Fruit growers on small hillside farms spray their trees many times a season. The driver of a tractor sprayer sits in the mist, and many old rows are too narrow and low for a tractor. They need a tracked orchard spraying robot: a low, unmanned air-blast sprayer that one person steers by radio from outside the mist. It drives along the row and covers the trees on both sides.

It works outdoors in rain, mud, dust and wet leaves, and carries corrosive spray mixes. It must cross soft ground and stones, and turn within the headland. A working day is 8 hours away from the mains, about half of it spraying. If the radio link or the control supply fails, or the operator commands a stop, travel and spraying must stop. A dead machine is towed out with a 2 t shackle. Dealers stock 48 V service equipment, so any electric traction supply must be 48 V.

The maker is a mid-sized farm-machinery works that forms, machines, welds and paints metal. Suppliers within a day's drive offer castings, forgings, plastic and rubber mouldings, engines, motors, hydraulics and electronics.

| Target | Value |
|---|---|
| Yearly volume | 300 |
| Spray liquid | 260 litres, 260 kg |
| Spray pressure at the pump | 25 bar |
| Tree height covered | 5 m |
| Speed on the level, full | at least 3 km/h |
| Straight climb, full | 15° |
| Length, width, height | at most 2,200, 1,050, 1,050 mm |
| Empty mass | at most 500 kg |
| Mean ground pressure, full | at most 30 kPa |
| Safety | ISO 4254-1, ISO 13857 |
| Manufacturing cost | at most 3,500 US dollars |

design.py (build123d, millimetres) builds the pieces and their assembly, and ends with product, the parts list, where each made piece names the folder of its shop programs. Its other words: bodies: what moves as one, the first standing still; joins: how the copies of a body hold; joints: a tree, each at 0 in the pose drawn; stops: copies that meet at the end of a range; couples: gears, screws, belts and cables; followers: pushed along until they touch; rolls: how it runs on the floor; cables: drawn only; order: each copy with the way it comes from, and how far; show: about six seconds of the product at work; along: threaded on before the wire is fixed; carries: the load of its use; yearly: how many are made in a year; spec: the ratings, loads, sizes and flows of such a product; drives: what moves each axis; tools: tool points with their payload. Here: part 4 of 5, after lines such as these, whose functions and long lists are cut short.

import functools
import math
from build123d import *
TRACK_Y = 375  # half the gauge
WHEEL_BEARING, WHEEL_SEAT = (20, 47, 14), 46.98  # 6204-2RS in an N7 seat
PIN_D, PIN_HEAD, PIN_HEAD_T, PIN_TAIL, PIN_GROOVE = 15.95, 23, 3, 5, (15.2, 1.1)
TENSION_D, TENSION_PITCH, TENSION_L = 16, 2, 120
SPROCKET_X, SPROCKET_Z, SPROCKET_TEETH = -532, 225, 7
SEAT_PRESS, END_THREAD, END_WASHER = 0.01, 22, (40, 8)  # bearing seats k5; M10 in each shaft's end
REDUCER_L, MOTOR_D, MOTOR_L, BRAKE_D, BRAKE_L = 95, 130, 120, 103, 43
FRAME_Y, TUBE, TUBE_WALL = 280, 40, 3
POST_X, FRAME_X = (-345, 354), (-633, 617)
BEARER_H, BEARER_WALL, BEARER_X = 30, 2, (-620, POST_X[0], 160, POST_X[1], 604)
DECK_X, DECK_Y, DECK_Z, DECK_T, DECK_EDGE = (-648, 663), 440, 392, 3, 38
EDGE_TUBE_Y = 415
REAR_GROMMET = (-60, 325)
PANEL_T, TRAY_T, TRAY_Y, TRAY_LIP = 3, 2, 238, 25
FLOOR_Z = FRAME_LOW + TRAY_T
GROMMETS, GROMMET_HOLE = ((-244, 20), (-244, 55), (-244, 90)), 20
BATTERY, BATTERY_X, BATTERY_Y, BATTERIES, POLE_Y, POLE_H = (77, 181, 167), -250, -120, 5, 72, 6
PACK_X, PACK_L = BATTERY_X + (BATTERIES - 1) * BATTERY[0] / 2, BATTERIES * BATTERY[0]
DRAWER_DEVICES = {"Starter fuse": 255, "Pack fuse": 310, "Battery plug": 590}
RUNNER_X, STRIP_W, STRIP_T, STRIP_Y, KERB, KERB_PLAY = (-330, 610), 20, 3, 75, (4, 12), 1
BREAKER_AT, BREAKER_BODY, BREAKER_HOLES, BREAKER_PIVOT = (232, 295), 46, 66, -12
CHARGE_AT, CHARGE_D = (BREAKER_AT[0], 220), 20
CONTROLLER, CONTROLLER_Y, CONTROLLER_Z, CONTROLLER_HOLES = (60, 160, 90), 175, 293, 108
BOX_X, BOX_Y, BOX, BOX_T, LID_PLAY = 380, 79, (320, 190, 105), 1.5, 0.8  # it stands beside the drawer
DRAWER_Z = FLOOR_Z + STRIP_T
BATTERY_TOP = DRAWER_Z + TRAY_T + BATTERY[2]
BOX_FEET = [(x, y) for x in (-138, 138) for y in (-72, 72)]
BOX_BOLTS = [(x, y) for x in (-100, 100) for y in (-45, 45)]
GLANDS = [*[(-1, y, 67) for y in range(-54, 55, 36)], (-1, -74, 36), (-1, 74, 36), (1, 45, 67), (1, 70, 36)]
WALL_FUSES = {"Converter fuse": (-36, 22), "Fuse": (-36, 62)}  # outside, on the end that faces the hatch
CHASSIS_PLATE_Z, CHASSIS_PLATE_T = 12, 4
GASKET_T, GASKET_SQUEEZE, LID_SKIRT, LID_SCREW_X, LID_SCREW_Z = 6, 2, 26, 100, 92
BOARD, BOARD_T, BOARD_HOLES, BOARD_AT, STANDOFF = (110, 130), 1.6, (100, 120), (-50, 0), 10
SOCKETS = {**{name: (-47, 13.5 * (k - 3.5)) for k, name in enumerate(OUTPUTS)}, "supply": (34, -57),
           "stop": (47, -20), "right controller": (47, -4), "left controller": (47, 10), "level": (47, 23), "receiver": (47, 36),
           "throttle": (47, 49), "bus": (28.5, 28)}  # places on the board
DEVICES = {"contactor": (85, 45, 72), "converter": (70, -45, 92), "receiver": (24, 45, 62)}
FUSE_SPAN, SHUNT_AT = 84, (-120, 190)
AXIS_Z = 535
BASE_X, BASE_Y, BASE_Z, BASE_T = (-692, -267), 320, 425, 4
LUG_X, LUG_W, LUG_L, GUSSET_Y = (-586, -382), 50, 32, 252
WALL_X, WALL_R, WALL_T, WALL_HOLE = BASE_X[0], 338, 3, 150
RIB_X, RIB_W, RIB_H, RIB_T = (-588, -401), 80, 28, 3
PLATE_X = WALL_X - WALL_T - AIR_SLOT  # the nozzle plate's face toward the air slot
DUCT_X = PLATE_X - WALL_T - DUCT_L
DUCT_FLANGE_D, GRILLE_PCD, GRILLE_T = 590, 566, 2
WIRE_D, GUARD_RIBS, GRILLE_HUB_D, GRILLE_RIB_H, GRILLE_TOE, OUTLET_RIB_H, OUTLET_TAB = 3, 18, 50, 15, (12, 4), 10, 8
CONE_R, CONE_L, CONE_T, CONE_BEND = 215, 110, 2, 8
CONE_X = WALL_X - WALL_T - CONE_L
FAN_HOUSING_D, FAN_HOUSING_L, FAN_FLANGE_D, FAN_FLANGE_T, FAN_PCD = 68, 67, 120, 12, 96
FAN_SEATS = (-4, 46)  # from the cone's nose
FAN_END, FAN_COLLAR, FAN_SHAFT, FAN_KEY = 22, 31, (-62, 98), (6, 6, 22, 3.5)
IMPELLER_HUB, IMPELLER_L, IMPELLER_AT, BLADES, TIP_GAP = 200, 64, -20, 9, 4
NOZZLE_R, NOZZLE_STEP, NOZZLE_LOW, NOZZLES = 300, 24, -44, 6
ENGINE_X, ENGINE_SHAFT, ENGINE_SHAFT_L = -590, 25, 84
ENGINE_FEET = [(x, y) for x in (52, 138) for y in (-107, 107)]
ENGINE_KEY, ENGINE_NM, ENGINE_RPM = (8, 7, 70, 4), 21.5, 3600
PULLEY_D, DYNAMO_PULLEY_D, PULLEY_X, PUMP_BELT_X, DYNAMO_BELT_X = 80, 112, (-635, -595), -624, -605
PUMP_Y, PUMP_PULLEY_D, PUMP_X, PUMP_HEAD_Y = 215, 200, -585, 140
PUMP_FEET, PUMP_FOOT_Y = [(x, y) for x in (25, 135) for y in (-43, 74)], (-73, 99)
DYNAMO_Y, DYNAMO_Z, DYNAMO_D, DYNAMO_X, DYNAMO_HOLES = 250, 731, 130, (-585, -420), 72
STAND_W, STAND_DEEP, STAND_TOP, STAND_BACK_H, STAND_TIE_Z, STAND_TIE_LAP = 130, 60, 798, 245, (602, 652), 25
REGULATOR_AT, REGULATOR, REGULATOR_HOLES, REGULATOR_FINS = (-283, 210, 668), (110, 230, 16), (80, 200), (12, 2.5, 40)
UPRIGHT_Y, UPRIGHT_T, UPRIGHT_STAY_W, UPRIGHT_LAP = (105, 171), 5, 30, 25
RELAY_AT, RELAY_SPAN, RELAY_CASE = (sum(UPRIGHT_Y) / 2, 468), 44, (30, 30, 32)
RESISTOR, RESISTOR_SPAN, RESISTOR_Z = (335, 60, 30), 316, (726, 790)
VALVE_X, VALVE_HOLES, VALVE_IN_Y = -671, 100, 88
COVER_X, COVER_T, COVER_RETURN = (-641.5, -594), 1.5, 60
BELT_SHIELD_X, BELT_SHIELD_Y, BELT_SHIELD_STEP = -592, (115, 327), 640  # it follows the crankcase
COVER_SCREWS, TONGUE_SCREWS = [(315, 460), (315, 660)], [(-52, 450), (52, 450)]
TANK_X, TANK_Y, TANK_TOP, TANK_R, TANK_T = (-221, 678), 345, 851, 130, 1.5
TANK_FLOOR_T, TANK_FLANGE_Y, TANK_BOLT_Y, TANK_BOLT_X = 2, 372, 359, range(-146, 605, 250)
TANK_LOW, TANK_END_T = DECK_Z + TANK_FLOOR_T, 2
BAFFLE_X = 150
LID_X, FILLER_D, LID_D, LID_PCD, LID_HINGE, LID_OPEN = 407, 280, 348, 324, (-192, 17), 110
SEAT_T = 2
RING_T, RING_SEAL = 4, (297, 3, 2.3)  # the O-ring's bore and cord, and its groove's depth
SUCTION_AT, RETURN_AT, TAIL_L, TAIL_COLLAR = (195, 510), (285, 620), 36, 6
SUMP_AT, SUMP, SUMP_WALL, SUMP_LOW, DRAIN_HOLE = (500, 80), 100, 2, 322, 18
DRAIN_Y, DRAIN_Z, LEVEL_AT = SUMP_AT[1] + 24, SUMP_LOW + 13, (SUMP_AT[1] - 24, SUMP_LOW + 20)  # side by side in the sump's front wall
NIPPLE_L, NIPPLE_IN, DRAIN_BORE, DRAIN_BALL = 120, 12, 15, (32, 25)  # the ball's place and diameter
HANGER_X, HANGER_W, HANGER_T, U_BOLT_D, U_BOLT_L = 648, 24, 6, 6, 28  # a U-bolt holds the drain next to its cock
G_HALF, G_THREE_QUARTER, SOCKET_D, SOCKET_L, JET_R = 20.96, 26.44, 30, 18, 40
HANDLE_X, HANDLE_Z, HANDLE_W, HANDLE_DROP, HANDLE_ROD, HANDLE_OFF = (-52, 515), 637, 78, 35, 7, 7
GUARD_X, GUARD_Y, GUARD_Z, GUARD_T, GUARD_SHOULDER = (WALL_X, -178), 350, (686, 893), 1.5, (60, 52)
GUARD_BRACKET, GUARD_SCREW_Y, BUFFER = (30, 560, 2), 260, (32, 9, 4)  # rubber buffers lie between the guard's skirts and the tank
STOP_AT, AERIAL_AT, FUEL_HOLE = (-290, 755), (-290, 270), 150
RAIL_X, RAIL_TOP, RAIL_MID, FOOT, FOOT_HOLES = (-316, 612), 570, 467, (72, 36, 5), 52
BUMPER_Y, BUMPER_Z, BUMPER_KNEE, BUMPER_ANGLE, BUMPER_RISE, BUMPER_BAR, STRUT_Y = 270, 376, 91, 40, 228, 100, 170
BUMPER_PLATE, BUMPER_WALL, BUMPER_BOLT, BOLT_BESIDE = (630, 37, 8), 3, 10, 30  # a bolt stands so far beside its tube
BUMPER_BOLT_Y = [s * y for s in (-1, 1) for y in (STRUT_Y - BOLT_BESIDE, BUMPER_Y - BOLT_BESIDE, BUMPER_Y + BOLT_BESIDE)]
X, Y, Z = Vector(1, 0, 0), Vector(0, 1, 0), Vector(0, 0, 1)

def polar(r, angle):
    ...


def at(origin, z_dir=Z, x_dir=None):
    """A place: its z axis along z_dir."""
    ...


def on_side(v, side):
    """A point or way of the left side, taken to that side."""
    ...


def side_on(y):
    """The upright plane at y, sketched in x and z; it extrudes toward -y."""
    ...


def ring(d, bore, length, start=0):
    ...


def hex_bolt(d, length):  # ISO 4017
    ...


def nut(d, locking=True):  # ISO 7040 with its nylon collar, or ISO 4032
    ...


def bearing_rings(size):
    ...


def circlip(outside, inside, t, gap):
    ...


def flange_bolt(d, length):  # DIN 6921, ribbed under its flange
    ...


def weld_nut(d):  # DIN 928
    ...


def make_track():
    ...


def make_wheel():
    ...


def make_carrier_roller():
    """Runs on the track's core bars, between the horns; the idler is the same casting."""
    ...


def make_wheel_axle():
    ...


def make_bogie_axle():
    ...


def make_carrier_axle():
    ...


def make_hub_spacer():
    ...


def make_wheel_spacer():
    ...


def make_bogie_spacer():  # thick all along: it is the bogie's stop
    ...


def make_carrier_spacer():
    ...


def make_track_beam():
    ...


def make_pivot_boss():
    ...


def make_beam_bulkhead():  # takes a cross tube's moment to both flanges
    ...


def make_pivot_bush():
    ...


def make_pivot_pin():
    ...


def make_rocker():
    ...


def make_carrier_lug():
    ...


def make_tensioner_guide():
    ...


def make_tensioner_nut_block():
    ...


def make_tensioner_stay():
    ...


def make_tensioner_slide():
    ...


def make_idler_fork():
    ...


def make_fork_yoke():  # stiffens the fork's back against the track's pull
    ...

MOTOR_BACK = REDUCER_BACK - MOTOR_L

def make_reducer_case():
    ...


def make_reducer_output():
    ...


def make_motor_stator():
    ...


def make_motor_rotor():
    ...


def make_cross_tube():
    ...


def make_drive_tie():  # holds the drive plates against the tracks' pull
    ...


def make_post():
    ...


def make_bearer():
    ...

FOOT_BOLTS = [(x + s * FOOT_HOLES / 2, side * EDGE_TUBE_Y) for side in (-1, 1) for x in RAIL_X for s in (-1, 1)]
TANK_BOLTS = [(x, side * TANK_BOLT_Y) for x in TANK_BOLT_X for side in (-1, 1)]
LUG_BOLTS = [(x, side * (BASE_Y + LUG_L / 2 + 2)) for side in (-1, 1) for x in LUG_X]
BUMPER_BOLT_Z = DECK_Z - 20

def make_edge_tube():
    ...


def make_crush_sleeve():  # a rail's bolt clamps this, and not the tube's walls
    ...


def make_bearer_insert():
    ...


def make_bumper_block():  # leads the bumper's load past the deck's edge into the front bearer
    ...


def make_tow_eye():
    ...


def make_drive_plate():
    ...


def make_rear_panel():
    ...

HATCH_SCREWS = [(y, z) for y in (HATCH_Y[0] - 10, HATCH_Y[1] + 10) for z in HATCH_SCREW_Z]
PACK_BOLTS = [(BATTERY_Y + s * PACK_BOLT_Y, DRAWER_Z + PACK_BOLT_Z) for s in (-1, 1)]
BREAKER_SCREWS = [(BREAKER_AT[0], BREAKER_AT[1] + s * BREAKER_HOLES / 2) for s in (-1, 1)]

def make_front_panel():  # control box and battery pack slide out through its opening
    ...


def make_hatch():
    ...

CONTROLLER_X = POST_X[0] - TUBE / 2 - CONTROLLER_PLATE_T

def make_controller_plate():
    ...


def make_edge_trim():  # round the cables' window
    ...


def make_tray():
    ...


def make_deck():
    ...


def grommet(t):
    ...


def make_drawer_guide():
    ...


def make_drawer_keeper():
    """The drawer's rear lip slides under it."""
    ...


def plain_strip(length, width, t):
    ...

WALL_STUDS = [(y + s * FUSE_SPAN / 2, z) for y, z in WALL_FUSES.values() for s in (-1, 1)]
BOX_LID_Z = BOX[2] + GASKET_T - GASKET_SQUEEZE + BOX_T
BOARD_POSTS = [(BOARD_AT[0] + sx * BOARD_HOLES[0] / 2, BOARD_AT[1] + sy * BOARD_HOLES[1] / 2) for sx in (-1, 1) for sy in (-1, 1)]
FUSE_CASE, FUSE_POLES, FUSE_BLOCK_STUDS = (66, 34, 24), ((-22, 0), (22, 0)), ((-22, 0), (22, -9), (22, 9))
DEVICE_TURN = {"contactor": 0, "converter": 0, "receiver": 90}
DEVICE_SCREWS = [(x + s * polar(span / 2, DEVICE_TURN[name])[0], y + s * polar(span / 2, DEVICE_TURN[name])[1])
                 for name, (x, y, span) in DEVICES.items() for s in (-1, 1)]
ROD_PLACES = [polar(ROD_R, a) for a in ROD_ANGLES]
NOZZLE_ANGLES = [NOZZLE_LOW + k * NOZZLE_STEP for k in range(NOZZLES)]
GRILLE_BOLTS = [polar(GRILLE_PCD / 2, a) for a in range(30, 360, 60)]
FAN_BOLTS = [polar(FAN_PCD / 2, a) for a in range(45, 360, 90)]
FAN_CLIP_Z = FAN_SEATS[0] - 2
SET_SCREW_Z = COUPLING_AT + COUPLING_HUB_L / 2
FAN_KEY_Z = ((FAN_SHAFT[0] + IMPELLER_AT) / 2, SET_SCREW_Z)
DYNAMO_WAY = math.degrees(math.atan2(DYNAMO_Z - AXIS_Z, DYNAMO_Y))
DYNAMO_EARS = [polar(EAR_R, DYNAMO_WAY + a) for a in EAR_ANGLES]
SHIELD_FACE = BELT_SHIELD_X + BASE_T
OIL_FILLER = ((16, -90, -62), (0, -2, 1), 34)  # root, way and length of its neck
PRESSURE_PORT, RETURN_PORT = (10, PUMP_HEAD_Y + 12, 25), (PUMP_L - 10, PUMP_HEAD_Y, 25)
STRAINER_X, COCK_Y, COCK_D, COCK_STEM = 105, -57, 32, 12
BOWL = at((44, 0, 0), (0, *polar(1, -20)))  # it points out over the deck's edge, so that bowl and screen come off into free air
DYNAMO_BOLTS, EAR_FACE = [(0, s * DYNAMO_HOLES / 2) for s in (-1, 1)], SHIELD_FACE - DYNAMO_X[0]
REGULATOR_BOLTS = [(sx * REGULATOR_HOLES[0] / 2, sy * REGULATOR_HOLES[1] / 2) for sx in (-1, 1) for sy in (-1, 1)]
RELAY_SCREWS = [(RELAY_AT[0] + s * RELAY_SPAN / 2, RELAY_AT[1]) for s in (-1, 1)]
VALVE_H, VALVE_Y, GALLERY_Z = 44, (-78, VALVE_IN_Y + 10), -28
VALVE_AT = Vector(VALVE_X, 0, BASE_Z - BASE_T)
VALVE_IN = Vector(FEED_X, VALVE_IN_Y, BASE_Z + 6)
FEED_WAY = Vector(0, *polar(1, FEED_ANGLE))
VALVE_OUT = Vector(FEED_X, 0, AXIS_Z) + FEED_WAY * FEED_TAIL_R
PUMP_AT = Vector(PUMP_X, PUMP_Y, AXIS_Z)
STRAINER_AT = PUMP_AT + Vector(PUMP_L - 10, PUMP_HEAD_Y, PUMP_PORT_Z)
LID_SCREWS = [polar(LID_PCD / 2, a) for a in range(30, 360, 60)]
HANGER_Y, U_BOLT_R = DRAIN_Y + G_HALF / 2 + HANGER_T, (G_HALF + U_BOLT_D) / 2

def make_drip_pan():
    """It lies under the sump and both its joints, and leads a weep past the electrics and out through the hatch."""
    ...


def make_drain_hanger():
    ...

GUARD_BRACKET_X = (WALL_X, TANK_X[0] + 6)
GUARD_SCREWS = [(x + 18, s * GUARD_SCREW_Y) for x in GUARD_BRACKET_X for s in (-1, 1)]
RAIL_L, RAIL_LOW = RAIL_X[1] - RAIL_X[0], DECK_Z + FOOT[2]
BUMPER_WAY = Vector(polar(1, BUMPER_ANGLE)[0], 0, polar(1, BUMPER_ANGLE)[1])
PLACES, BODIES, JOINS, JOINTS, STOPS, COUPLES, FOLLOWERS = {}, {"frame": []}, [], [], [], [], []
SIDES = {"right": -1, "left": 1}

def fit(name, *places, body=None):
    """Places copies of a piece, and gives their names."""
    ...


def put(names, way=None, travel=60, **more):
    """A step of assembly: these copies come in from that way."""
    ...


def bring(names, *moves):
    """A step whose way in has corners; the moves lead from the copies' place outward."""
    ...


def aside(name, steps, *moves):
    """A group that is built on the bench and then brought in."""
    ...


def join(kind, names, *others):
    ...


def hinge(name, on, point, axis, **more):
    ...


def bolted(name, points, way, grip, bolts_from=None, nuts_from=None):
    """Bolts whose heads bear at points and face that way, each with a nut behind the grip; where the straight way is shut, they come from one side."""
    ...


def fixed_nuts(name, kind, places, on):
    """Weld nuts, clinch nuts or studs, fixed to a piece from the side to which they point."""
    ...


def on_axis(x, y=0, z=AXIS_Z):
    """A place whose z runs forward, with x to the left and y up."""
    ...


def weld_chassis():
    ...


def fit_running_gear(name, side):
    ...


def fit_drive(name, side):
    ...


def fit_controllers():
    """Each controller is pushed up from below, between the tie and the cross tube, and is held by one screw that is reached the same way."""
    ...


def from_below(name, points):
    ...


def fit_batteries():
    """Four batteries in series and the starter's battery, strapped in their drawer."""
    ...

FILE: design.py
def fit_control_box():
    """It is built and shut on the bench, and slides in through the hatch."""
    origin = Pos(BOX_X, BOX_Y, FLOOR_Z)
    deck = origin * Pos(0, 0, CHASSIS_PLATE_Z + CHASSIS_PLATE_T)
    box, lid = fit("Control box", origin), fit("Control box lid", origin * Pos(0, 0, BOX_LID_Z))
    gasket = fit("Control box gasket", origin * Pos(0, 0, BOX_LID_Z - BOX_T - GASKET_T))
    join("glue", gasket, *lid)
    lid_screws = lambda side, y: [origin * at((x, side * y, LID_SCREW_Z), Y * side) for x in (-LID_SCREW_X, LID_SCREW_X)]
    on_end = lambda end, y, z: origin * at((end * BOX[0] / 2, y, z), X * end)
    studs = fit("Fuse stud", *[on_end(1, *p) * Pos(0, 0, -BOX_T) for p in WALL_STUDS])
    join("press", studs, *box)
    glands = []
    for end in (-1, 1):
        seats = [on_end(*place) for place in GLANDS if place[0] == end]
        glands += [put(fit("Cable gland", *seats), X * end, 30),
                   bring(fit("Gland locknut", *[seat * Rot(180, 0, 0) * Pos(0, 0, BOX_T) for seat in seats]), X * -end * 10, Z * 120)]
    inside = [put(fit("Chassis plate", origin * Pos(0, 0, CHASSIS_PLATE_Z))),
              *[put(fit(name.capitalize(), deck * Pos(x, y) * Rot(0, 0, DEVICE_TURN[name])), Z, 30) for name, (x, y, _) in DEVICES.items()],
              put(fit("Device screw", *[deck * Pos(x, y, 3) for x, y in DEVICE_SCREWS]), Z, 20),
              put(fit("Standoff", *[deck * Pos(*p) for p in BOARD_POSTS]), Z, 20),
              put(fit("Control board", deck * Pos(*BOARD_AT, STANDOFF)), Z, 30),
              put(fit("Board screw", *[deck * Pos(*p, STANDOFF + BOARD_T) for p in BOARD_POSTS]), Z, 20)]
    bench = [put(box), put(studs, -X, 20), fixed_nuts("Box stud", "weld", [origin * Pos(*p, BOX_T) for p in BOX_FEET], box),
             fixed_nuts("Blind nut M6", "press", [origin * Pos(*p, BOX_T) for p in BOX_BOLTS], box),
             *[fixed_nuts("Blind nut M4", "press", [p * Rot(180, 0, 0) for p in lid_screws(s, BOX[1] / 2 - BOX_T)], box) for s in (-1, 1)],
             put(fit("Plate spacer", *[origin * Pos(*p, BOX_T) for p in BOX_FEET]), Z, 120), *aside("controls", inside, Z * 120),
             put(fit("Box nut", *[deck * Pos(*p) for p in BOX_FEET]), Z, 120), *glands,
             *[put(fit(name, on_end(1, *p) * Rot(0, 0, 180)), X, 30) for name, p in WALL_FUSES.items()],
             put(fit("Fuse nut", *[on_end(1, *p) * Pos(0, 0, 3) for p in WALL_STUDS]), X, 30),
             *aside("box lid", [put(lid), put(gasket, -Z, 30)], Z * 40),
             *[put(fit("Lid screw", *lid_screws(s, BOX[1] / 2 + LID_PLAY + BOX_T)), Y * s, 15) for s in (-1, 1)]]
    return [*aside("control box", bench, X * 560), from_below("Box bolt", [(BOX_X + x, BOX_Y + y) for x, y in BOX_BOLTS])]


FACE_X = FRAME_X[1] + PANEL_T


def fit_front_panel():
    seat, socket = on_axis(FACE_X, *BREAKER_AT), on_axis(FACE_X, *CHARGE_AT)
    pivot = seat * Pos(0, BREAKER_PIVOT)
    breaker = fit("Breaker", seat) + fit("Breaker lever", pivot, body="main switch")
    hinge("main switch", "frame", pivot.position, X, range=[0, 35], holds_by=breaker)
    return [put(breaker, X, 100), *bolted("Breaker", [(FACE_X + 5, y, z) for y, z in BREAKER_SCREWS], X, 5 + PANEL_T, nuts_from=[X * -12, Y * -70, X * 100]),
            put(fit("Charging socket", socket), X, 30), bring(fit("Charging socket nut", socket * Pos(0, 0, -PANEL_T - 5)), X * -25, Y * -150, X * 100)]


def fit_hatch():
    bolts = lambda name, points: put(fit(name, *[on_axis(FACE_X + PANEL_T, *p) for p in points]), X, 25)
    return [bring(fit("Hatch", on_axis(FACE_X, 0, 0)), X * 3, Z * -100), bolts("Hatch bolt", HATCH_SCREWS), bolts("Pack bolt", PACK_BOLTS)]


def guard_ribs(name, x):
    return fit(name, *[on_axis(x) * Rot(0, 0, 360 * k / GUARD_RIBS) * side_on(GRILLE_T / 2).location for k in range(GUARD_RIBS)])


def weld_grille():
    face = DUCT_X - GRILLE_T - GRILLE_TOE[1]
    rim, hub, ribs = fit("Grille rim", on_axis(DUCT_X - GRILLE_T)), fit("Grille hub", on_axis(face)), guard_ribs("Grille rib", face)
    wire = fit("Grille", on_axis(face - WIRE_D / 2))
    join("weld", ribs, *rim, *hub, *wire)  # the wire is resistance-welded at every crossing
    return [put(rim), put(ribs, -X), put(hub, -X), put(wire, -X)]


def weld_spray_frame():
    base, wall = fit("Spray base", Pos(0, 0, BASE_Z)), fit("Deflector wall", on_axis(WALL_X - WALL_T))
    ribs = fit("Base rib", *[Pos(x, 0, BASE_Z - BASE_T - RIB_H) for x in RIB_X])
    lugs = fit("Base lug", *[Pos(x, s * (BASE_Y + LUG_L / 2), DECK_Z) * Rot(0, 0, 90 - 90 * s) for s in (-1, 1) for x in LUG_X])
    upper = fit("Upper gusset", *[side_on(y).location * Pos(WALL_X, BASE_Z) for y in (3 * BASE_T - BASE_Y, BASE_Y - 2 * BASE_T)])
    lower = fit("Lower gusset", *[side_on(y).location * Pos(WALL_X, BASE_Z - BASE_T) for y in (BASE_T - GUSSET_Y, GUSSET_Y)])
    stand, upright = fit("Generator stand", Pos(DYNAMO_X[1], DYNAMO_Y, BASE_Z)), fit("Regulator bracket", Pos(REGULATOR_AT[0], 0, 0))
    back = fit("Stand back", on_axis(DYNAMO_X[1] + STAND_DEEP - PANEL_T, DYNAMO_Y, BASE_Z))
    tie = fit("Stand tie", side_on(DYNAMO_Y - STAND_W / 2).location * Pos(SHIELD_FACE, STAND_TIE_Z[0]))
    cone, rods = fit("Guide cone", on_axis(CONE_X)), fit("Spacer rod", *[on_axis(PLATE_X - WALL_T) * Pos(*p) for p in ROD_PLACES])
    plate, duct, flange = fit("Nozzle plate", on_axis(PLATE_X - WALL_T)), fit("Duct", on_axis(DUCT_X)), fit("Duct flange", on_axis(DUCT_X))
    trough, bracket = fit("Air trough", Pos()), fit("Wall bracket", Pos(GUARD_BRACKET_X[0], 0, TANK_TOP))
    guard, spokes = fit("Outlet guard", on_axis(PLATE_X + WIRE_D / 2)), guard_ribs("Outlet rib", CONE_X)
    shield, tongue = fit("Belt shield", on_axis(BELT_SHIELD_X, 0, 0)), fit("Cover tongue", on_axis(COVER_X[0] - PANEL_T, 0, 0))
    shield_nuts = fixed_nuts("Weld nut M6", "weld", [at((BELT_SHIELD_X, *p), -X) for p in COVER_SCREWS], shield)
    join("weld", wall + ribs + lugs + upper + lower + stand + back + upright + shield + tongue, *base)
    join("weld", upper + lower + cone + rods + trough + bracket, *wall)
    join("weld", rods + trough + duct, *plate)
    join("weld", spokes, *guard, *plate, *cone)
    join("weld", flange, *duct)
    join("weld", back + upright + tie, *stand)
    join("weld", tie, *shield)
    under = lambda x0, y0, feet: [at((x0 + x, y0 + y, BASE_Z - BASE_T), -Z) for x, y in feet]
    cone_nuts = fixed_nuts("Weld nut M8", "weld", [on_axis(CONE_X) * Rot(0, 0, a) * Pos(FAN_PCD / 2, 0, CONE_T) for a in range(45, 360, 90)], cone)
    return [put(base), fixed_nuts("Weld nut M10", "weld", under(ENGINE_X, 0, ENGINE_FEET), base),
            fixed_nuts("Weld nut M8", "weld", under(PUMP_X, PUMP_Y, PUMP_FEET), base),
            put(ribs, -Z), put(wall, -X), put(lugs[:2], -Y), put(lugs[2:], Y), put(upper, Z),
            put(lower, -Z), put(stand, Z), put(back, X), put(upright, Z), put(bracket, X),
            *aside("belt shield", [put(shield), shield_nuts], Z * 60), put(tie, -Y), put(tongue, Z),
            *aside("guide cone", [put(cone), cone_nuts], X * -60), put(rods, -X), put(trough, -X),
            *aside("nozzle plate", [put(plate), put(spokes, X), put(guard, X)], X * -60),
            put(duct, -X), put(flange, -X), clinch(bracket, GUARD_SCREWS[:2])]


def clinch(bracket, points):
    return fixed_nuts("Guard clinch nut", "press", [at((x, y, GUARD_Z[1] - GUARD_T - GUARD_BRACKET[2]), -Z) for x, y in points], bracket)


def fit_fan():
    """The spindle goes in after the engine: the coupling lines it up, and its four bolts are tightened before the impeller covers them."""
    nose = on_axis(CONE_X)
    housing, shaft, clip = fit("Fan housing", nose), fit("Fan shaft", nose, body="fan"), fit("Fan circlip", nose * Pos(0, 0, FAN_CLIP_Z - 0.05))
    seats = [nose * Pos(0, 0, z) for z in FAN_SEATS]
    inners, outers = fit("Fan bearing inner ring", *seats, body="fan"), fit("Fan bearing outer ring", *seats)
    keys = fit("Fan key", *[nose * at((FAN_END / 2 - FAN_KEY[3], 0, z), X, Z) for z in FAN_KEY_Z], body="fan")
    join("press", inners, *shaft)
    join("snap", clip, *housing)
    cartridge = [put(shaft), put([inners[0], outers[0]], -X, 90), put([inners[1], outers[1]], X, 80), put(housing, X, 150), put(clip, -X, 70),
                 put(fit("Fan spacer", nose * Pos(0, 0, IMPELLER_AT), body="fan"), -X, 70), put(keys, Y, 12), put(fit("Coupling hub", nose, body="fan"), X, 40),
                 put(fit("Coupling set screw", nose * at((0, -FAN_END / 2 - 20, SET_SCREW_Z), -Y), body="fan"), -Z, 30),
                 put(fit("Coupling spider", nose, body="fan"), X, 30)]
    back = nose * Pos(0, 0, FAN_SHAFT[0] - 1) * Rot(180, 0, 0)
    steps = [*aside("fan spindle", cartridge, X * -320), put(fit("Fan housing bolt", *[nose * at((*p, -FAN_FLANGE_T), -Z) for p in FAN_BOLTS]), -X, 160),
             put(fit("Impeller", nose, body="fan"), -X, 200), put(fit("End washer", back, body="fan"), -X, 20),
             put(fit("End bolt", back * Pos(0, 0, END_WASHER[1]), body="fan"), -X, 35),
             *aside("grille", weld_grille(), X * -60)]
    for y, z in GRILLE_BOLTS:
        steps += bolted("Grille", [(DUCT_X - GRILLE_T, y, AXIS_Z + z)], -X, GRILLE_T + WALL_T, nuts_from=[X * 18, Vector(0, y, z) / 3])
    return steps


def fit_valves():
    return [put(fit("Section valves", Pos(VALVE_AT)), -Z, 80),
            bring(fit("Valve bolt", *[Pos(VALVE_X, s * VALVE_HOLES / 2, BASE_Z) for s in (-1, 1)]), Z * 120, Y * -450)]


def fit_bay_electrics():
    """The deflector wall, which the fan's air sweeps, is the brake resistors' heat sink."""
    relay = at((REGULATOR_AT[0], *RELAY_AT), -X, Y)
    studs = [on_axis(WALL_X, s * RESISTOR_SPAN / 2, z) for z in RESISTOR_Z for s in (-1, 1)]
    return [fixed_nuts("Resistor stud", "weld", studs, ["Deflector wall-1"]),
            put(fit("Brake resistor", *[on_axis(WALL_X, 0, z) for z in RESISTOR_Z]), X),
            put(fit("Resistor nut", *[stud * Pos(0, 0, 3) for stud in studs]), X, 30),
            put(fit("Kill relay", relay), -X, 20), put(fit("Device screw", *[at((REGULATOR_AT[0] - 3, *p), -X) for p in RELAY_SCREWS]), -X, 40)]

def fit_regulator():
    seat = at(REGULATOR_AT, -X, Y)
    return [put(fit("Charge regulator", seat), Y, 250), put(fit("Regulator bolt", *[seat * at((*p, -UPRIGHT_T), -Z) for p in REGULATOR_BOLTS]), X, 25)]


def fit_engine():
    origin, axis = Pos(ENGINE_X, 0, AXIS_Z), on_axis(ENGINE_X)
    parts = [n for name in ("block", "rocker cover", "shroud", "covers", "carburettor", "fuel tank") for n in fit("Engine " + name, origin)]
    parts += fit("Engine dipstick", origin * at(*OIL_FILLER[:2]) * Pos(0, 0, OIL_FILLER[2])) + fit("Engine shaft", axis, body="engine")
    key = fit("Engine key", axis * at((ENGINE_SHAFT / 2 - ENGINE_KEY[3], 0, -ENGINE_SHAFT_L / 2 - 2), X, Z), body="engine")
    pulley, shoes = fit("Engine pulley", on_axis(PULLEY_X[0]), body="engine"), fit("Clutch shoes", on_axis(CONE_X), body="engine")
    end = axis * Pos(0, 0, -ENGINE_SHAFT_L - 0.5) * Rot(180, 0, 0)
    drum = fit("Clutch drum", on_axis(CONE_X), body="fan")
    bench = [put(parts), put(key, Y, 15), put(pulley, -X, 90), put(shoes + drum, -X, 50), put(fit("Engine end washer", end, body="engine"), -X, 40),
             put(fit("Engine end screw", end * Pos(0, 0, 2), body="engine"), -X, 55)]
    hinge("engine", "frame", axis.position, -X)
    # The fan runs in its own bearings on the frame: it turns with the crankshaft while the clutch grips, and stands at idle
    hinge("fan", "engine", (CONE_X, 0, AXIS_Z), -X, holds_by=drum + shoes)
    steps = aside("engine", bench, Z * 0.5, X * 46, Y * -500)
    for side in SIDES.values():
        steps.append(bring(fit("Engine bolt", *[Pos(ENGINE_X + x, y, BASE_Z + 16) for x, y in ENGINE_FEET if y * side > 0]), Z * 31, Y * side * 300))

    pump = [n for name in ("Pump case", "Pump head") for n in fit(name, Pos(PUMP_AT))] + fit("Pump pulley", on_axis(PUMP_BELT_X, PUMP_Y), body="pump")
    dynamo = fit("Generator", on_axis(DYNAMO_X[0], DYNAMO_Y, DYNAMO_Z)) + fit("Generator pulley", on_axis(DYNAMO_BELT_X, DYNAMO_Y, DYNAMO_Z), body="generator")
    hinge("pump", "frame", PUMP_AT, -X)
    hinge("generator", "frame", (DYNAMO_X[0], DYNAMO_Y, DYNAMO_Z), -X)
    belts = fit("Pump belt", on_axis(PUMP_BELT_X)) + fit("Generator belt", on_axis(DYNAMO_BELT_X) * Rot(0, 0, DYNAMO_WAY))
    COUPLES.append({"follows": "pump", "drive": "engine", "between": [pump[-1], pulley[0]], "belt": belts[0]})
    COUPLES.append({"follows": "generator", "drive": "engine", "between": [dynamo[-1], pulley[0]], "belt": belts[1]})
    spots = [(DYNAMO_X[1] + BASE_T, DYNAMO_Y + y, DYNAMO_Z + z) for y, z in DYNAMO_BOLTS]
    ears = [(BELT_SHIELD_X, DYNAMO_Y + y, DYNAMO_Z + z) for y, z in DYNAMO_EARS]
    # A new belt passes between the coupling's jaws, with the engine unbolted and slid 30 forward
    return steps + [put(dynamo, (0, *polar(1, DYNAMO_WAY)), 250), put(fit("Generator bolt", *[at(p, X) for p in spots]), X, 30),
                    bring(fit("Generator bolt", *[at(p, -X) for p in ears]), X * -45, Y * 300),
                    put(pump, Y, 300), bring(fit("Pump bolt", *[Pos(PUMP_X + x, PUMP_Y + y, BASE_Z + 10) for x, y in PUMP_FEET]), Z * 26, Y * 300),
                    put(belts, in_place="wound")]


def fit_belt_cover():
    cover = fit("Belt cover", on_axis(COVER_X[0], 0, 0))
    nuts = fixed_nuts("Weld nut M6", "weld", [on_axis(COVER_X[0] + COVER_T, *p) for p in TONGUE_SCREWS], cover)
    return [*aside("belt cover", [put(cover), nuts], Z * 400),
            bring(fit("Cover bolt", *[on_axis(SHIELD_FACE + COVER_T, *p) for p in COVER_SCREWS]), X * 20, Y * 200),
            bring(fit("Cover bolt", *[at((COVER_X[0] - PANEL_T, *p), -X) for p in TONGUE_SCREWS]), X * -20, Y * -200, Z * 100, Y * -300)]


def hang_clamps(name, hose, *ends):
    """Worm clamps, hung on their tails before the hose is pushed in; an end is a point, the tail's way, and the clamp's moves from there outward."""
    clamps = fit(name, *[at(p, way, X if way.Z else Z) for p, way, *_ in ends])
    join("clamp", clamps, *hose)
    return [bring([clamp], way * 26, *moves) for clamp, (_, way, *moves) in zip(clamps, ends)]


def clamp_hose(name, hose, *ends):
    return [*hang_clamps(name, hose, *ends), put(hose, in_place="threaded")]  # a hose is bent by hand, led along its way and pushed on


def fit_plumbing():
    """Each half of the nozzle ring is crimped on the bench with its feed hose, and is then fixed to the plate by its nozzles."""
    steps = clamp_hose("Hose clamp 13", fit("Pressure hose", Pos()), (PUMP_AT + Vector(PRESSURE_PORT) - X * 7, -X, Y * 250),
                       (VALVE_IN + Z * 6, Z, Z * 170, Y * 300))
    for name, side in SIDES.items():
        seats = [on_axis(PLATE_X) * Rot(0, 0, a if side > 0 else 180 - a) * Pos(NOZZLE_R, 0) for a in NOZZLE_ANGLES]
        tees = fit("Nozzle tee", *seats[:-1]) + fit("Nozzle elbow", seats[-1] * Rot(0, 0, 90 - 90 * side))
        turns = [a if side > 0 else 180 - a - NOZZLE_STEP for a in NOZZLE_ANGLES[:-1]]
        links = fit("Link hose", *[Pos(PLATE_X, 0, AXIS_Z) * Rot(a, 0, 0) for a in turns])
        for k, link in enumerate(links):
            join("crimp", tees[k:k + 2], link)
        feed = fit(f"Feed hose {name}", Pos())
        join("crimp", tees[:1], *feed)
        aims = [seat * Rot(0, 0, side * max(0, -a)) for seat, a in zip(seats, NOZZLE_ANGLES)]  # the low ones are turned up level
        nozzles = fit("Nozzle", *aims)
        runs, tail = [Plane(seat).y_dir * side for seat in seats], on_side(FEED_WAY, side)
        bench = [put(feed), put(tees[:1], runs[0], 25)]
        for k, link in enumerate(links):
            bench += [put([link], runs[k], 25), put([tees[k + 1]], runs[k + 1], 25)]
        steps += [*hang_clamps("Hose clamp 13", feed, (on_side(VALVE_OUT, side) + tail * 6, tail, Z * -250)),
                  *aside(f"{name} nozzle ring", bench, tail * 22, on_side(Vector(0, *polar(450, -15)), side)),
                  *[bring([n], X * 15, Plane(p).x_dir * 120) for n, p in zip(nozzles, aims)]]
    return steps


def fit_strainer():
    strainer = fit("Strainer", Pos(STRAINER_AT)) + fit("Strainer cock", Pos(STRAINER_AT + Vector(STRAINER_X, COCK_Y, 0)), body="tank cock")
    hinge("tank cock", "frame", STRAINER_AT + Vector(STRAINER_X, COCK_Y, 0), Z, range=[0, 90], holds_by=strainer)
    return [put(strainer, X, 15)]  # a union nut draws it on, so that it need not turn; the nut is drawn as part of its neck


DRAIN_AT, LEVEL_SEAT = on_axis(SUMP_AT[0] + SUMP / 2, DRAIN_Y, DRAIN_Z), on_axis(SUMP_AT[0] + SUMP / 2, *LEVEL_AT)


def fit_drain():
    nipple = DRAIN_AT * Pos(0, 0, SOCKET_L - NIPPLE_IN)
    mouth = nipple.position + X * (NIPPLE_L - NIPPLE_IN)
    ball = mouth + X * DRAIN_BALL[0]
    cock = fit("Drain cock", Pos(mouth)) + fit("Drain cock handle", Pos(ball), body="drain cock")
    hinge("drain cock", "frame", ball, Z, range=[0, 90], holds_by=cock)
    nuts = fit("Drain nut", *[at((HANGER_X, HANGER_Y, DRAIN_Z + s * U_BOLT_R), Y) for s in (-1, 1)])
    return [put(fit("Drain nipple", nipple), X, 130), put(cock, X, 30),
            bring(fit("Drain U-bolt", at((HANGER_X, DRAIN_Y, DRAIN_Z), Y, Z)), Y * -45, Z * -80), put(nuts, Y, 20)]


def build_tank():
    origin = Pos(0, 0, TANK_LOW)
    floor, shell = fit("Tank floor", Pos(0, 0, DECK_Z)), fit("Tank shell", origin)
    rear, front, baffle = (fit(name, on_axis(x, 0, TANK_LOW))
                           for name, x in (("Tank rear wall", TANK_X[0]), ("Tank front wall", TANK_X[1] - TANK_END_T), ("Tank baffle", BAFFLE_X)))
    pipes = fit("Suction pipe", Pos(TANK_X[0], *SUCTION_AT)) + fit("Jet pipe", Pos(TANK_X[0], *RETURN_AT))
    nose, left, right = (fit(name, Pos(TANK_X[1], 0, TANK_LOW)) for name in ("Nose centre", "Nose cheek left", "Nose cheek right"))
    tails = fit("Suction tail", at((TANK_X[0], *SUCTION_AT), -X)) + fit("Return tail", at((TANK_X[0], *RETURN_AT), -X))
    sump, bottom = fit("Sump", Pos(*SUMP_AT, SUMP_LOW)), fit("Sump floor", Pos(*SUMP_AT, SUMP_LOW - TANK_FLOOR_T))
    sockets, bracket = fit("Tank socket", DRAIN_AT, LEVEL_SEAT), fit("Tank bracket", Pos(GUARD_BRACKET_X[1], 0, TANK_TOP))
    join("weld", rear + front + baffle, *shell, *floor)
    join("weld", floor + bracket, *shell)
    join("weld", floor + bottom + sockets, *sump)
    join("weld", baffle + front, pipes[1])
    join("weld", floor, pipes[0])
    join("weld", pipes + tails, *rear)
    join("weld", nose + left + right, *front)
    join("weld", left + right, *nose)
    steps = [put(shell), put(baffle, -Z, 475),
             *aside("tank rear", [put(rear), put(pipes, X, 60), put(tails, -X)], Z * -475), put(front, X),
             *aside("tank floor", [put(floor), put(sump, -Z), put(bottom, -Z), put(sockets, X)], Z * -100),
             put(nose, X), bring(left, X * 15 + Y * 60), bring(right, X * 15 - Y * 60), put(bracket, Z)]
    for name, side in SIDES.items():
        for end, x in zip(("rear", "front"), HANDLE_X):
            place, handle = at((x, side * TANK_Y, HANDLE_Z), Y * side, X * -side), f"{name} {end} handle"
            parts = fit("Handle plate", place) + fit("Handle bail", place, body=handle)
            join("weld", parts[:1], *shell)
            hinge(handle, "frame", place.position + Y * side * HANDLE_OFF, X * side, range=[0, 90], slack=True)
            steps.append(put(parts, Y * side, 30))
    top, seat = Pos(LID_X, 0, TANK_TOP + SEAT_T), fit("Filler seat", Pos(LID_X, 0, TANK_TOP))
    join("weld", seat, *shell)
    lid = fit("Lid ring", top) + fit("Lid", top, body="lid") + fit("Lid arm", top, body="lid")
    hinge("lid", "frame", (LID_X + LID_HINGE[0], 0, TANK_TOP + SEAT_T + LID_HINGE[1]), -Y, range=[0, LID_OPEN], holds_by="hand")
    basket = fit("Filler basket", top)
    join("rests", basket, lid[0])
    return steps + [put(seat, Z), fixed_nuts("Ring stud", "weld", [top * Pos(*p) for p in LID_SCREWS], seat), clinch(bracket, GUARD_SCREWS[2:]),
                    put(fit("Level switch", LEVEL_SEAT * Pos(0, 0, SOCKET_L)), X, 100),
                    put(fit("Ring seal", top * Pos(0, 0, RING_SEAL[2] / 2)), Z, 20), put(lid[:1], Z, 30),
                    put(fit("Ring nut", *[top * Pos(*p, RING_T) for p in LID_SCREWS]), Z, 20), put(basket, Z, 180), put(lid[1:], Z, 50)]


def weld_rail(side):
    origin = Pos(RAIL_X[0], side * EDGE_TUBE_Y, RAIL_LOW)
    hoop, bar = fit("Rail hoop", origin), fit("Rail bar", origin * Pos(0, 0, RAIL_MID - RAIL_LOW))
    feet = fit("Rail foot", *[Pos(x, side * EDGE_TUBE_Y, DECK_Z) for x in RAIL_X])
    join("weld", bar + feet, *hoop)
    return [put(hoop), put(bar, -Z, 100), put(feet, -Z, 20)]


def weld_bumper():
    root = Vector(DECK_X[1] + BUMPER_PLATE[2], 0, BUMPER_Z)
    plate, hoop = fit("Bumper plate", on_axis(DECK_X[1], 0, DECK_Z - 1 - BUMPER_PLATE[1] / 2)), fit("Bumper hoop", Pos(root))
    middle, square = root + X * BUMPER_KNEE + BUMPER_WAY * BUMPER_BAR, BUMPER_WAY.cross(Y)
    bar = fit("Bumper bar", at(middle - Y * BUMPER_Y, BUMPER_WAY, Y))
    struts = fit("Bumper strut", *[Pos(root + Y * s * STRUT_Y) for s in (-1, 1)])
    join("weld", plate + bar, *hoop)
    join("weld", struts, *plate, *bar)
    return [put(hoop), put(bar, square, 40, turn={"at": list(middle), "axis": list(square), "angle": 16}), put(struts, -X), put(plate, -X)]


def build():
    steps = weld_chassis()
    for name, side in SIDES.items():
        steps += fit_drive(name, side) + fit_running_gear(name, side)
    # A track is endless. With the tensioner run back and the chassis on stands, it is hung on the sprocket, led under the road wheels, and
    # turned on over the idler; it then runs round with the wheels
    steps += [put(fit("Track", *[Pos(0, s * TRACK_Y, 0) for s in SIDES.values()]), in_place="wound"), *fit_controllers()]
    module = weld_spray_frame() + fit_bay_electrics() + fit_valves() + fit_engine() + fit_regulator() + fit_fan() + fit_plumbing()
    steps += aside("spray module", module, Z * 300)
    bolt_down = lambda points, z: [bring(fit("Deck bolt", *[Pos(x, y, z) for x, y in points if y * s > 0]), Z * 45, Y * s * 150) for s in SIDES.values()]
    steps += bolt_down(LUG_BOLTS, DECK_Z + BASE_T) + fit_belt_cover() + fit_strainer()
    steps += aside("tank", build_tank(), Z * 500) + bolt_down(TANK_BOLTS, TANK_LOW)
    steps += clamp_hose("Hose clamp 33", fit("Suction hose", Pos()), ((TANK_X[0] - 12, *SUCTION_AT), -X, Y * 100, Z * 250),
                        (STRAINER_AT + Vector(STRAINER_X, -85, 0), -Y, X * 60, Y * 60, Z * 250))
    steps += clamp_hose("Hose clamp 23", fit("Return hose", Pos()), ((TANK_X[0] - 12, *RETURN_AT), -X, Y * 250),
                        (PUMP_AT + Vector(RETURN_PORT) + X * 3, X, Y * 250))
    stop = at((STOP_AT[0], GUARD_Y, STOP_AT[1]), Y)
    JOINTS.append({"name": "stop button", "type": "slide", "on": "frame", "moves": "stop button",
                   "at": list(stop.position), "axis": [0, -1, 0], "range": [0, 5]})
    guard = fit("Guard", Pos())
    buffer = Vector(TANK_X[0] + BUFFER[0] / 2 + 6, GUARD_Y - GUARD_T, GUARD_Z[0] + BUFFER[1] / 2 + 1)
    buffers = fit("Guard buffer", *[at(on_side(buffer, s), Y * -s) for s in (-1, 1)])
    join("glue", buffers, *guard)
    hood = [put(guard), put(buffers[:1], Y, 15), put(buffers[1:], -Y, 15),
            put(fit("Stop button body", stop) + fit("Stop button head", stop, body="stop button"), Y, 25),
            put(fit("Stop button nut", stop * Pos(0, 0, -GUARD_T - 6)), -Y, 20), put(fit("Stop button contacts", stop), -Y, 20),
            put(fit("Aerial", Pos(*AERIAL_AT, GUARD_Z[1])), Z, 20), put(fit("Aerial nut", Pos(*AERIAL_AT, GUARD_Z[1] - GUARD_T - 2.5)), -Z, 20)]
    steps += aside("guard", hood, Z * 250) + [put(fit("Guard screw", *[Pos(x, y, GUARD_Z[1]) for x, y in GUARD_SCREWS]), Z, 20)]
    for name, side in SIDES.items():
        steps += aside(f"{name} rail", weld_rail(side), Y * side * 80)
        steps += bolted("Rail", [(x, y, RAIL_LOW) for x, y in FOOT_BOLTS if y * side > 0], Z,
                        FOOT[2] + DECK_T + BEARER_H, [Z * 51, Y * side * 60], [Z * -14, Y * side * 80])
    steps += aside("bumper", weld_bumper(), X * 30)
    steps.append(put(fit("Bumper bolt", *[on_axis(DECK_X[1] + BUMPER_PLATE[2], y, BUMPER_BOLT_Z) for y in BUMPER_BOLT_Y]), X, 30))
    bowl = Pos(STRAINER_AT) * BOWL
    steps.append(put(fit("Strainer bowl", bowl), Plane(bowl).z_dir, 100))
    return steps + fit_drain() + fit_front_panel() + fit_batteries() + fit_control_box() + fit_hatch()


def copies(name, shape):
    return [place * shape for place in PLACES[name]]


ORDER = build()


# ---- Wiring
# The loom is drawn short and bare. It is tied to the frame every 150, the terminals have rubber boots, and the leads to the
# control box have plugs, each keyed to its own socket, and enough slack to draw it out through the hatch

RED, BLACK, ORANGE = "#a81c28 rubber", "black rubber", "#e8601c rubber"
BOX_AT = Vector(BOX_X, BOX_Y, FLOOR_Z)
BOX_DECK = BOX_AT + Z * (CHASSIS_PLATE_Z + CHASSIS_PLATE_T)
PLUG_CASE, PLUG_Y = (66, 50, 24), {"plus": -24, "minus": -8, "starter minus": 8, "starter plus": 24}


def cable(d, finish, *stops):
    """A cable through points; a stop is a point, or a point with the way in which the cable runs there."""
    points = [Vector(s[0] if len(s) == 2 else s) for s in stops]
    legs = [(b - a).normalized() for a, b in zip(points, points[1:])]
    ways = [Vector(s[1] if len(s) == 2 else a + b).normalized() for s, a, b in zip(stops, legs[:1] + legs, legs + legs[-1:])]
    return {"d": d, "finish": finish, "through": [["frame", list(p), list(way)] for p, way in zip(points, ways)]}


def on_device(name, x, y, z, way=Z):
    return BOX_DECK + Vector(*DEVICES[name][:2]) + Vector(x, y, z), way


def on_board(name, way=Z):
    return BOX_DECK + Vector(*BOARD_AT, STANDOFF + BOARD_T) + Vector(*SOCKETS[name]), way


def on_wall(name, y, z, way):
    return BOX_AT + Vector(BOX[0] / 2 + FUSE_CASE[2] + 9, *WALL_FUSES[name]) + Vector(0, y, z), way


def in_drawer(name, y, way):
    return (PACK_X + DRAWER_DEVICES[name], BATTERY_Y + y, DRAWER_Z + TRAY_T + FUSE_CASE[2] + 9), way


def on_plug(name, end):
    return (PACK_X + DRAWER_DEVICES["Battery plug"] + end * PLUG_CASE[1] / 2, BATTERY_Y + PLUG_Y[name], DRAWER_Z + 18), X


def on_shunt(end, way):
    return (SHUNT_AT[0] + end * FUSE_POLES[1][0], SHUNT_AT[1], FLOOR_Z + FUSE_CASE[2] + 9), way


def on_controller(side, x, z):
    return (CONTROLLER_X - x, side * (CONTROLLER_Y - CONTROLLER[1] / 2), CONTROLLER_Z + z), Y * side


def over(stop, x, z=42):
    """Where a lead that rises from a terminal has turned toward the glands."""
    return stop[0] + Vector(x, 0, z), -X


def gland(k, dy=0, dz=0):
    """Rearward through a gland."""
    end, y, z = GLANDS[k]
    return [(BOX_AT + Vector(end * (BOX[0] / 2 + x), y + dy, z + dz), -X) for x in (30, -9)[::end]]


def up_through(k, dx=0, dy=0):
    return [((GROMMETS[k][0] + dx, GROMMETS[k][1] + dy, DECK_Z + z), Z) for z in (-30, 30)]


def pole(k, side, way):
    return (BATTERY_X + k * BATTERY[0], BATTERY_Y + side * POLE_Y, BATTERY_TOP + POLE_H - 1), way


def from_plug(name, z):
    """Up from the drawer's plug, and across to the left at that height."""
    start = on_plug(name, 1)
    return [start, (Vector(start[0]) + Vector(34, 0, 40), Z), ((545 - PLUG_Y[name], -40, z), Y)]


def power_cables():
    breaker = lambda z, way: (Vector(FACE_X - 48, BREAKER_AT[0], BREAKER_AT[1] + z), way)
    load = lambda way: on_device("contactor", -13, 0, 61, way)
    regulator, phases = Vector(REGULATOR_AT) - X * REGULATOR[2] / 2, Vector(0, *polar(-1, DYNAMO_WAY))
    charge = [(regulator + Vector(0, -REGULATOR[0] / 2, z), Y) for z in (-86, -98, -75)]
    cables = [cable(8, BLACK, pole(k, side, X), pole(k + 1, side, X)) for k, side in enumerate((-1, 1, -1))]
    cables += [  # in the drawer
        cable(8, RED, pole(3, 1, (1, 0.6, 0)), ((70, -32, 347), X), ((175, -50, 290), (1, -0.5, -2)), in_drawer("Pack fuse", 22, -Z)),
        cable(8, RED, in_drawer("Pack fuse", -22, X), on_plug("plus", -1)),
        cable(8, BLACK, pole(0, 1, (1, -0.6, 0)), ((-180, -70, 346), X), ((90, -70, 346), X), ((230, -120, 250), (1, 0, -0.8)), on_plug("minus", -1)),
        cable(7, RED, pole(4, 1, X), ((100, -52, 346), X), ((150, -70, 280), (0.2, -0.4, -1)), in_drawer("Starter fuse", 22, -Z)),
        cable(7, RED, in_drawer("Starter fuse", -22, (1, 0.3, 0.8)), ((215, -122, 225), (1, 0.2, 0)), ((380, -96, 192), X), on_plug("starter plus", -1)),
        cable(7, BLACK, pole(4, -1, X), ((100, -188, 346), X), ((240, -140, 260), (1, 0.3, -0.7)), on_plug("starter minus", -1))]
    cables += [  # behind the hatch
        cable(8, RED, *from_plug("plus", 300), ((572, 140, 305), Y), breaker(12, Y)),
        cable(6, RED, breaker(12, (0, -1, -0.5)), ((590, 130, 265), (0, -1, -0.6)), on_wall("Fuse", 22, 0, (-0.3, -1, -0.3))),
        cable(4, RED, on_wall("Fuse", -22, -9, (1, 1, 0)), ((598, 80, 214), Y), ((580, 195, 216), (-0.5, 1, 0)), ((FACE_X - 24, *CHARGE_AT), X)),
        cable(8, RED, breaker(-12, (0.2, -1, -0.2)), ((603, 168, 255), (0, -1, -0.6)), *gland(6), on_device("contactor", 13, 0, 61, -X)),
        cable(4, RED, breaker(-12, (0, -1, -1)), ((604, 150, 200), (0, -1, -0.4)), on_wall("Converter fuse", 22, 0, (-0.4, -1, 0))),
        cable(6, RED, on_wall("Converter fuse", -22, 0, (1, 1, 0)), ((594, 70, 196), Y), ((594, 125, 203), Y), *gland(7),
              (BOX_AT + Vector(126, 42, 40), -Y), (BOX_AT + Vector(132, -10, 40), -Y), on_device("converter", 37, 10, 20, -X))]
    cables += [  # to the motor controllers; the right one's lead arches over the drawer's way
        cable(8, ORANGE, load((-0.4, -1, 0)), (BOX_AT + Vector(-10, -78, 44), (-1, 0, -0.2)), *gland(4, dz=-2), ((150, 4, 250), Z),
              ((200, 0, 305), (1, 0, 0.2)), ((360, 10, 335), (1, 0, 0.3)), ((405, -30, 370), -Y), ((400, -190, 372), -Y), ((385, -229, 330), -Z),
              ((380, -229, 260), -Z), ((320, -228, 210), -X), (110, -225, 215), (-60, -224, 240), (-170, -224, 234), (-285, -224, 246),
              ((CONTROLLER_X + 10, -222, 212), -X), ((CONTROLLER_X - 28, -222, CONTROLLER_Z - CONTROLLER[2] / 2), Z)),
        cable(8, ORANGE, load((-1, 0.4, 0)), (BOX_AT + Vector(-40, 78, 44), (-1, 0, -0.2)), *gland(5, dz=-2), ((20, 60, 185), (-1, -0.2, 0)),
              ((-230, 40, 185), -X), ((CONTROLLER_X + 5, 55, 268), -X), on_controller(1, 38, -25)),
        cable(8, BLACK, *from_plug("minus", 292), ((520, 150, 290), Y), ((440, 215, 250), (-1, 0, -0.6)), ((200, 215, 185), -X), on_shunt(1, -X))]
    for side in SIDES.values():
        motor = Vector(SPROCKET_X, side * (FRAME_Y + MOTOR_BACK + 6), SPROCKET_Z)
        cables += [cable(8, BLACK, on_shunt(-1, (-1, -0.5, 0.3)), (-270, 90 + 30 * side, 280),
                         ((CONTROLLER_X + 5, 42 * side, CONTROLLER_Z + 4), -X), on_controller(side, 38, 0)),
                   cable(10, BLACK, (on_controller(side, 36, 26)[0], Y * -side), ((CONTROLLER_X - 88, side * 46, 338), -X), (motor + Z * MOTOR_D / 2, -Z)),
                   cable(5, BLACK, (on_controller(side, 44, 12)[0], Y * -side), ((CONTROLLER_X - 70, side * 72, 305), -X),
                         (motor + (X + Z).normalized() * MOTOR_D / 2, -(X + Z).normalized()))]
    for k, z in enumerate(RESISTOR_Z):  # two cores to each brake resistor, over the belt cover
        y = 250 - 10 * k
        cables.append(cable(7, BLACK, ((WALL_X + 22, RESISTOR_SPAN / 2 - 10, z), Y), (WALL_X + 22, y - 23, 790 + 20 * k), ((COVER_X[0] + 20, y, 828), X),
                            ((-335, y, 828), X), (regulator + Vector(0, y - regulator.Y, REGULATOR[1] / 2), -Z)))
    return cables + [
        cable(4, BLACK, on_device("converter", -37, 10, 20, -X), (BOX_AT + Vector(12, 0, 46), Y), (BOX_AT + Vector(12, 55, 50), Y),
              (BOX_AT + Vector(-30, 86, 52), -X), *gland(5, dz=4.2), ((-60, 160, 215), -X), on_shunt(-1, (-1, 1, -0.3))),
        cable(4, BLACK, ((FACE_X - 24, CHARGE_AT[0], CHARGE_AT[1] - 4), -X), ((480, 226, 200), -X), ((200, 224, 185), -X), on_shunt(1, (-1, -0.3, 0))),
        cable(6, RED, on_wall("Fuse", -22, 9, Z), ((530, 40, 288), -X), ((200, 50, 290), -X), ((-150, 56, 310), -X),
              *up_through(1, dy=3.2), (-276, 60, 520), (-295, 95, 578), charge[1]),
        cable(6, BLACK, on_shunt(-1, (-0.5, -0.5, 1)), *up_through(1, dy=-3.2), (-284, 56, 510), (-297, 95, 566), charge[0]),
        cable(3, BLACK, ((*SHUNT_AT, FLOOR_Z + FUSE_CASE[2]), Z), *up_through(1, dx=-5), (-280, 52, 530), (-294, 95, 590), charge[2]),  # the shunt's signal
        cable(10, BLACK, (Vector(DYNAMO_X[1] - 11, DYNAMO_Y, DYNAMO_Z) + phases * DYNAMO_D / 2, phases), ((DYNAMO_X[1] + 8, 164, 640), (1, -0.1, -1.4)),
              ((-390, 164, 560), (0.1, 0, -1)), ((-340, 162, 503), X), (regulator + Vector(0, -46, -REGULATOR[1] / 2), Z)),
        cable(7, RED, *from_plug("starter plus", 290), ((470, 8, 288), -X), ((200, 14, 288), -X), ((-170, 14, 325), -X),
              *up_through(0, dy=-3.6), (-262, -10, 540), (-282, -30, 625), (-310, 30, 664), (-345, 100, 635),
              ((ENGINE_X + 200, 110, AXIS_Z + 65), -X)),
        cable(7, BLACK, *from_plug("starter minus", 290), ((470, 20, 288), -X), ((200, 24, 288), -X), ((-180, 26, 318), -X),
              *up_through(0, dy=3.6), ((-285, 45, BASE_Z + 30), -X), ((ENGINE_X + 162, 75, BASE_Z + 9), -X))]


def control_cables():
    cables = [cable(5, RED, on_device("converter", -25, -12, 32), over(on_device("converter", -25, -12, 32), -30, 26), on_board("supply", -Z)),
              cable(3, RED, on_device("converter", 25, 12, 32), (BOX_AT + Vector(50, -20, 80), (-1, 0.4, 0)), on_board("bus", -Z)),
              cable(4, BLACK, on_board("contactor"), (BOX_AT + Vector(-60, -40, 84), X), (BOX_AT + Vector(55, -15, 70), (1, 0.6, -0.2)),
                    on_device("contactor", 0, -23, 40, Y)),
              cable(3, BLACK, on_board("receiver"), (on_board("receiver")[0] + Vector(14, 4, 28), X), on_device("receiver", 2, 0, 16, -Z)),
              cable(3, BLACK, on_device("receiver", 0, -14, 16), (BOX_AT + Vector(14, -10, 62), (-0.3, -1, 0)), (BOX_AT + Vector(-50, -84, 56), (-1, 0, -0.1)),
                    *gland(4, dz=4.2), ((-120, 76, 230), -X), *up_through(2), (-238, 130, 560), (-250, 220, 730),
                    ((*AERIAL_AT, GUARD_Z[1] - 9), Z))]
    window = lambda y, z: ((CONTROLLER_X + 5, y, CONTROLLER_Z + z), -X)
    engine = lambda x: [(x - 100, 86, 480), (x - 160, 142, 530), ((ENGINE_X + 410 + x, 120, AXIS_Z + 42), -Y)]
    relay = Vector(REGULATOR_AT[0] - RELAY_CASE[2], *RELAY_AT)
    cables += [cable(3, BLACK, (relay + Z * 6, -X), *engine(-230)[1:]),  # the kill wire, and its way back to the crankcase
               cable(3, BLACK, (relay - Z * 6, -X), ((ENGINE_X + 162, 100, BASE_Z + 9), -X))]
    ends = {"ignition": [((-280, 90, RELAY_AT[1]), -X), (relay + Vector(10, -RELAY_CASE[0] / 2, 0), Y)], "starter": engine(-215), "throttle": engine(-222),
            "pump clutch": [((-300, 84, BASE_Z + 24), -X), ((-420, 134, BASE_Z + 14), -X), ((-520, 134, BASE_Z + 18), -X),
                            ((-555, 136, 495), Z), (PUMP_AT + Vector(20, -48, -10), Y)],
            "stop": [(-244, 130, 560), (-254, 238, 732), ((STOP_AT[0], GUARD_Y - 47, STOP_AT[1]), Y)]}
    for k, socket in enumerate(ends):  # these five lie round the aerial's lead in their grommet
        ends[socket] = [((-120, 84 + 5 * k, 236), -X), *up_through(2, *polar(4.8, 72 * k)), *ends[socket]]
    ends["level"] = [((165, 120, 270), Z), ((210, 90, 312), (1, -0.4, 0)), ((430, 10, 325), (1, 0, 0.3)), ((535, 6, 366), (1, 0.3, 0.1)),
                     ((562, 24, 364), (1, 0.2, -0.4)), ((596, 25, 349), (1, 0, -0.3)), ((611, 40, 344), (0, 1, -0.2)),
                     ((596, *LEVEL_AT), -X), (LEVEL_SEAT.position + X * (SOCKET_L + 8), -X)]
    for name, side in SIDES.items():
        y, z = REAR_GROMMET[0] + 2.5 * side, REAR_GROMMET[1]
        ends[f"{name} controller"] = [((-200, 48 + 12 * side, 256), -X), window(side * 66, 22), on_controller(side, 20, 22)]
        ends[f"{name} brake"] = [((-200, 48 + 4 * side, 249), -X), window(side * 12, 15),
                                 ((SPROCKET_X, side * (FRAME_Y + MOTOR_BACK - BRAKE_L / 2), SPROCKET_Z + BRAKE_D / 2), -Z)]
        ends[f"{name} valve"] = [((-200, 68 + 3 * side, 262), -X), window(side * 3, 28), ((-490, side * 3, 345), -X),
                                 *[((FRAME_X[0] + x, y, z), -X) for x in (15, -8)], ((VALVE_X + 7, y - 24, z), -Y),
                                 ((VALVE_X + 4, VALVE_Y[0] - 92, 365 + 3 * side), Z), (VALVE_AT + Vector(0, VALVE_Y[0] - 60, -20 + 5 * side), Y)]
    for k, socket in enumerate(sorted(ends, key=lambda name: SOCKETS[name][1])):  # three to a gland
        cables.append(cable(4.5, BLACK, on_board(socket), over(on_board(socket), -20, 40), *gland(k // 3, *polar(3.4, 120 * k)), *ends[socket]))
    return cables


if __name__ == "__main__":
    assembly = Compound(children=[
        *copies("Track beam", make_track_beam()),  # Track beam

        *copies("Beam bulkhead", make_beam_bulkhead()),  # Beam bulkhead
        *copies("Pivot boss", make_pivot_boss()),  # Pivot boss
        *copies("Carrier lug", make_carrier_lug()),  # Carrier lug
        *copies("Tensioner stay", make_tensioner_stay()),  # Tensioner stay
        *copies("Tensioner guide", make_tensioner_guide()),  # Tensioner guide
        *copies("Tensioner nut block", make_tensioner_nut_block()),  # Tensioner nut block
        *copies("Cross tube", make_cross_tube()),  # Cross tube
        *copies("Tray", make_tray()),  # Tray
        *copies("Drawer guide", make_drawer_guide()),  # Drawer guide
        *copies("Drawer keeper", make_drawer_keeper()),  # Drawer keeper
        *copies("Slide strip", plain_strip(RUNNER_X[1] - RUNNER_X[0], STRIP_W, STRIP_T)),  # Slide strip
        *copies("Post", make_post()),  # Post
        *copies("Bearer", make_bearer()),  # Bearer
        *copies("Edge tube", make_edge_tube()),  # Edge tube
        *copies("Drive plate", make_drive_plate()),  # Drive plate
        *copies("Drive tie", make_drive_tie()),  # Drive tie
        *copies("Rear panel", make_rear_panel()),  # Rear panel
        *copies("Front panel", make_front_panel()),  # Front panel
        *copies("Hatch", make_hatch()),  # Hatch
        *copies("Crush sleeve", make_crush_sleeve()),  # Crush sleeve
        *copies("Bearer insert", make_bearer_insert()),  # Bearer insert
        *copies("Bumper block", make_bumper_block()),  # Bumper block
        *copies("Tow eye", make_tow_eye()),  # Tow eye
        *copies("Drain hanger", make_drain_hanger()),  # Drain hanger
        *copies("Drip pan", make_drip_pan()),  # Drip pan
        *copies("Weld nut M6", weld_nut(6)),  # Weld nut M6
        *copies("Weld nut M8", weld_nut(8)),  # Weld nut M8
        *copies("Weld nut M10", weld_nut(10)),  # Weld nut M10
        *copies("Hatch bolt", flange_bolt(6, 12)),  # Hatch bolt
        *copies("Controller plate", make_controller_plate()),  # Controller plate
        *copies("Deck", make_deck()),  # Deck
        *copies("Edge trim", make_edge_trim()),  # Edge trim
        *copies("Grommet", grommet(DECK_T)),  # Grommet
        *copies("Track", make_track()),  # Track
        *copies("Road wheel", make_wheel()),  # Road wheel
        *copies("End wheel", make_wheel()),  # End wheel
        *copies("Carrier roller", make_carrier_roller()),  # Carrier roller
        *copies("Wheel bearing inner ring", bearing_rings(WHEEL_BEARING)[0]),  # Wheel bearing inner ring
        *copies("Wheel bearing outer ring", bearing_rings(WHEEL_BEARING)[1]),  # Wheel bearing outer ring
        *copies("Hub spacer", make_hub_spacer()),  # Hub spacer
        *copies("Wheel spacer", make_wheel_spacer()),  # Wheel spacer
        *copies("Bogie spacer", make_bogie_spacer()),  # Bogie spacer
        *copies("Carrier spacer", make_carrier_spacer()),  # Carrier spacer
        *copies("Wheel axle", make_wheel_axle()),  # Wheel axle
        *copies("Bogie axle", make_bogie_axle()),  # Bogie axle
        *copies("Carrier axle", make_carrier_axle()),  # Carrier axle
        *copies("Axle washer", ring(30, 17, 3)),  # Axle washer
        *copies("Axle nut", nut(16)),  # Axle nut
        *copies("Rocker", make_rocker()),  # Rocker
        *copies("Pivot pin", make_pivot_pin()),  # Pivot pin
        *copies("Pivot bush", make_pivot_bush()),  # Pivot bush
        *copies("Pivot circlip", circlip(19.6, PIN_GROOVE[0], 1, 3.3)),  # Pivot circlip
        *copies("Tensioner slide", make_tensioner_slide()),  # Tensioner slide
        *copies("Idler fork", make_idler_fork()),  # Idler fork
        *copies("Fork yoke", make_fork_yoke()),  # Fork yoke
        *copies("Tension screw", hex_bolt(TENSION_D, TENSION_L)),  # Tension screw
        *copies("Tension lock nut", nut(16, locking=False)),  # Tension lock nut
        *copies("Reducer case", make_reducer_case()),  # Reducer case
        *copies("Reducer output", make_reducer_output()),  # Reducer output
        *copies("Motor stator", make_motor_stator()),  # Motor stator
        *copies("Motor rotor", make_motor_rotor()),  # Motor rotor
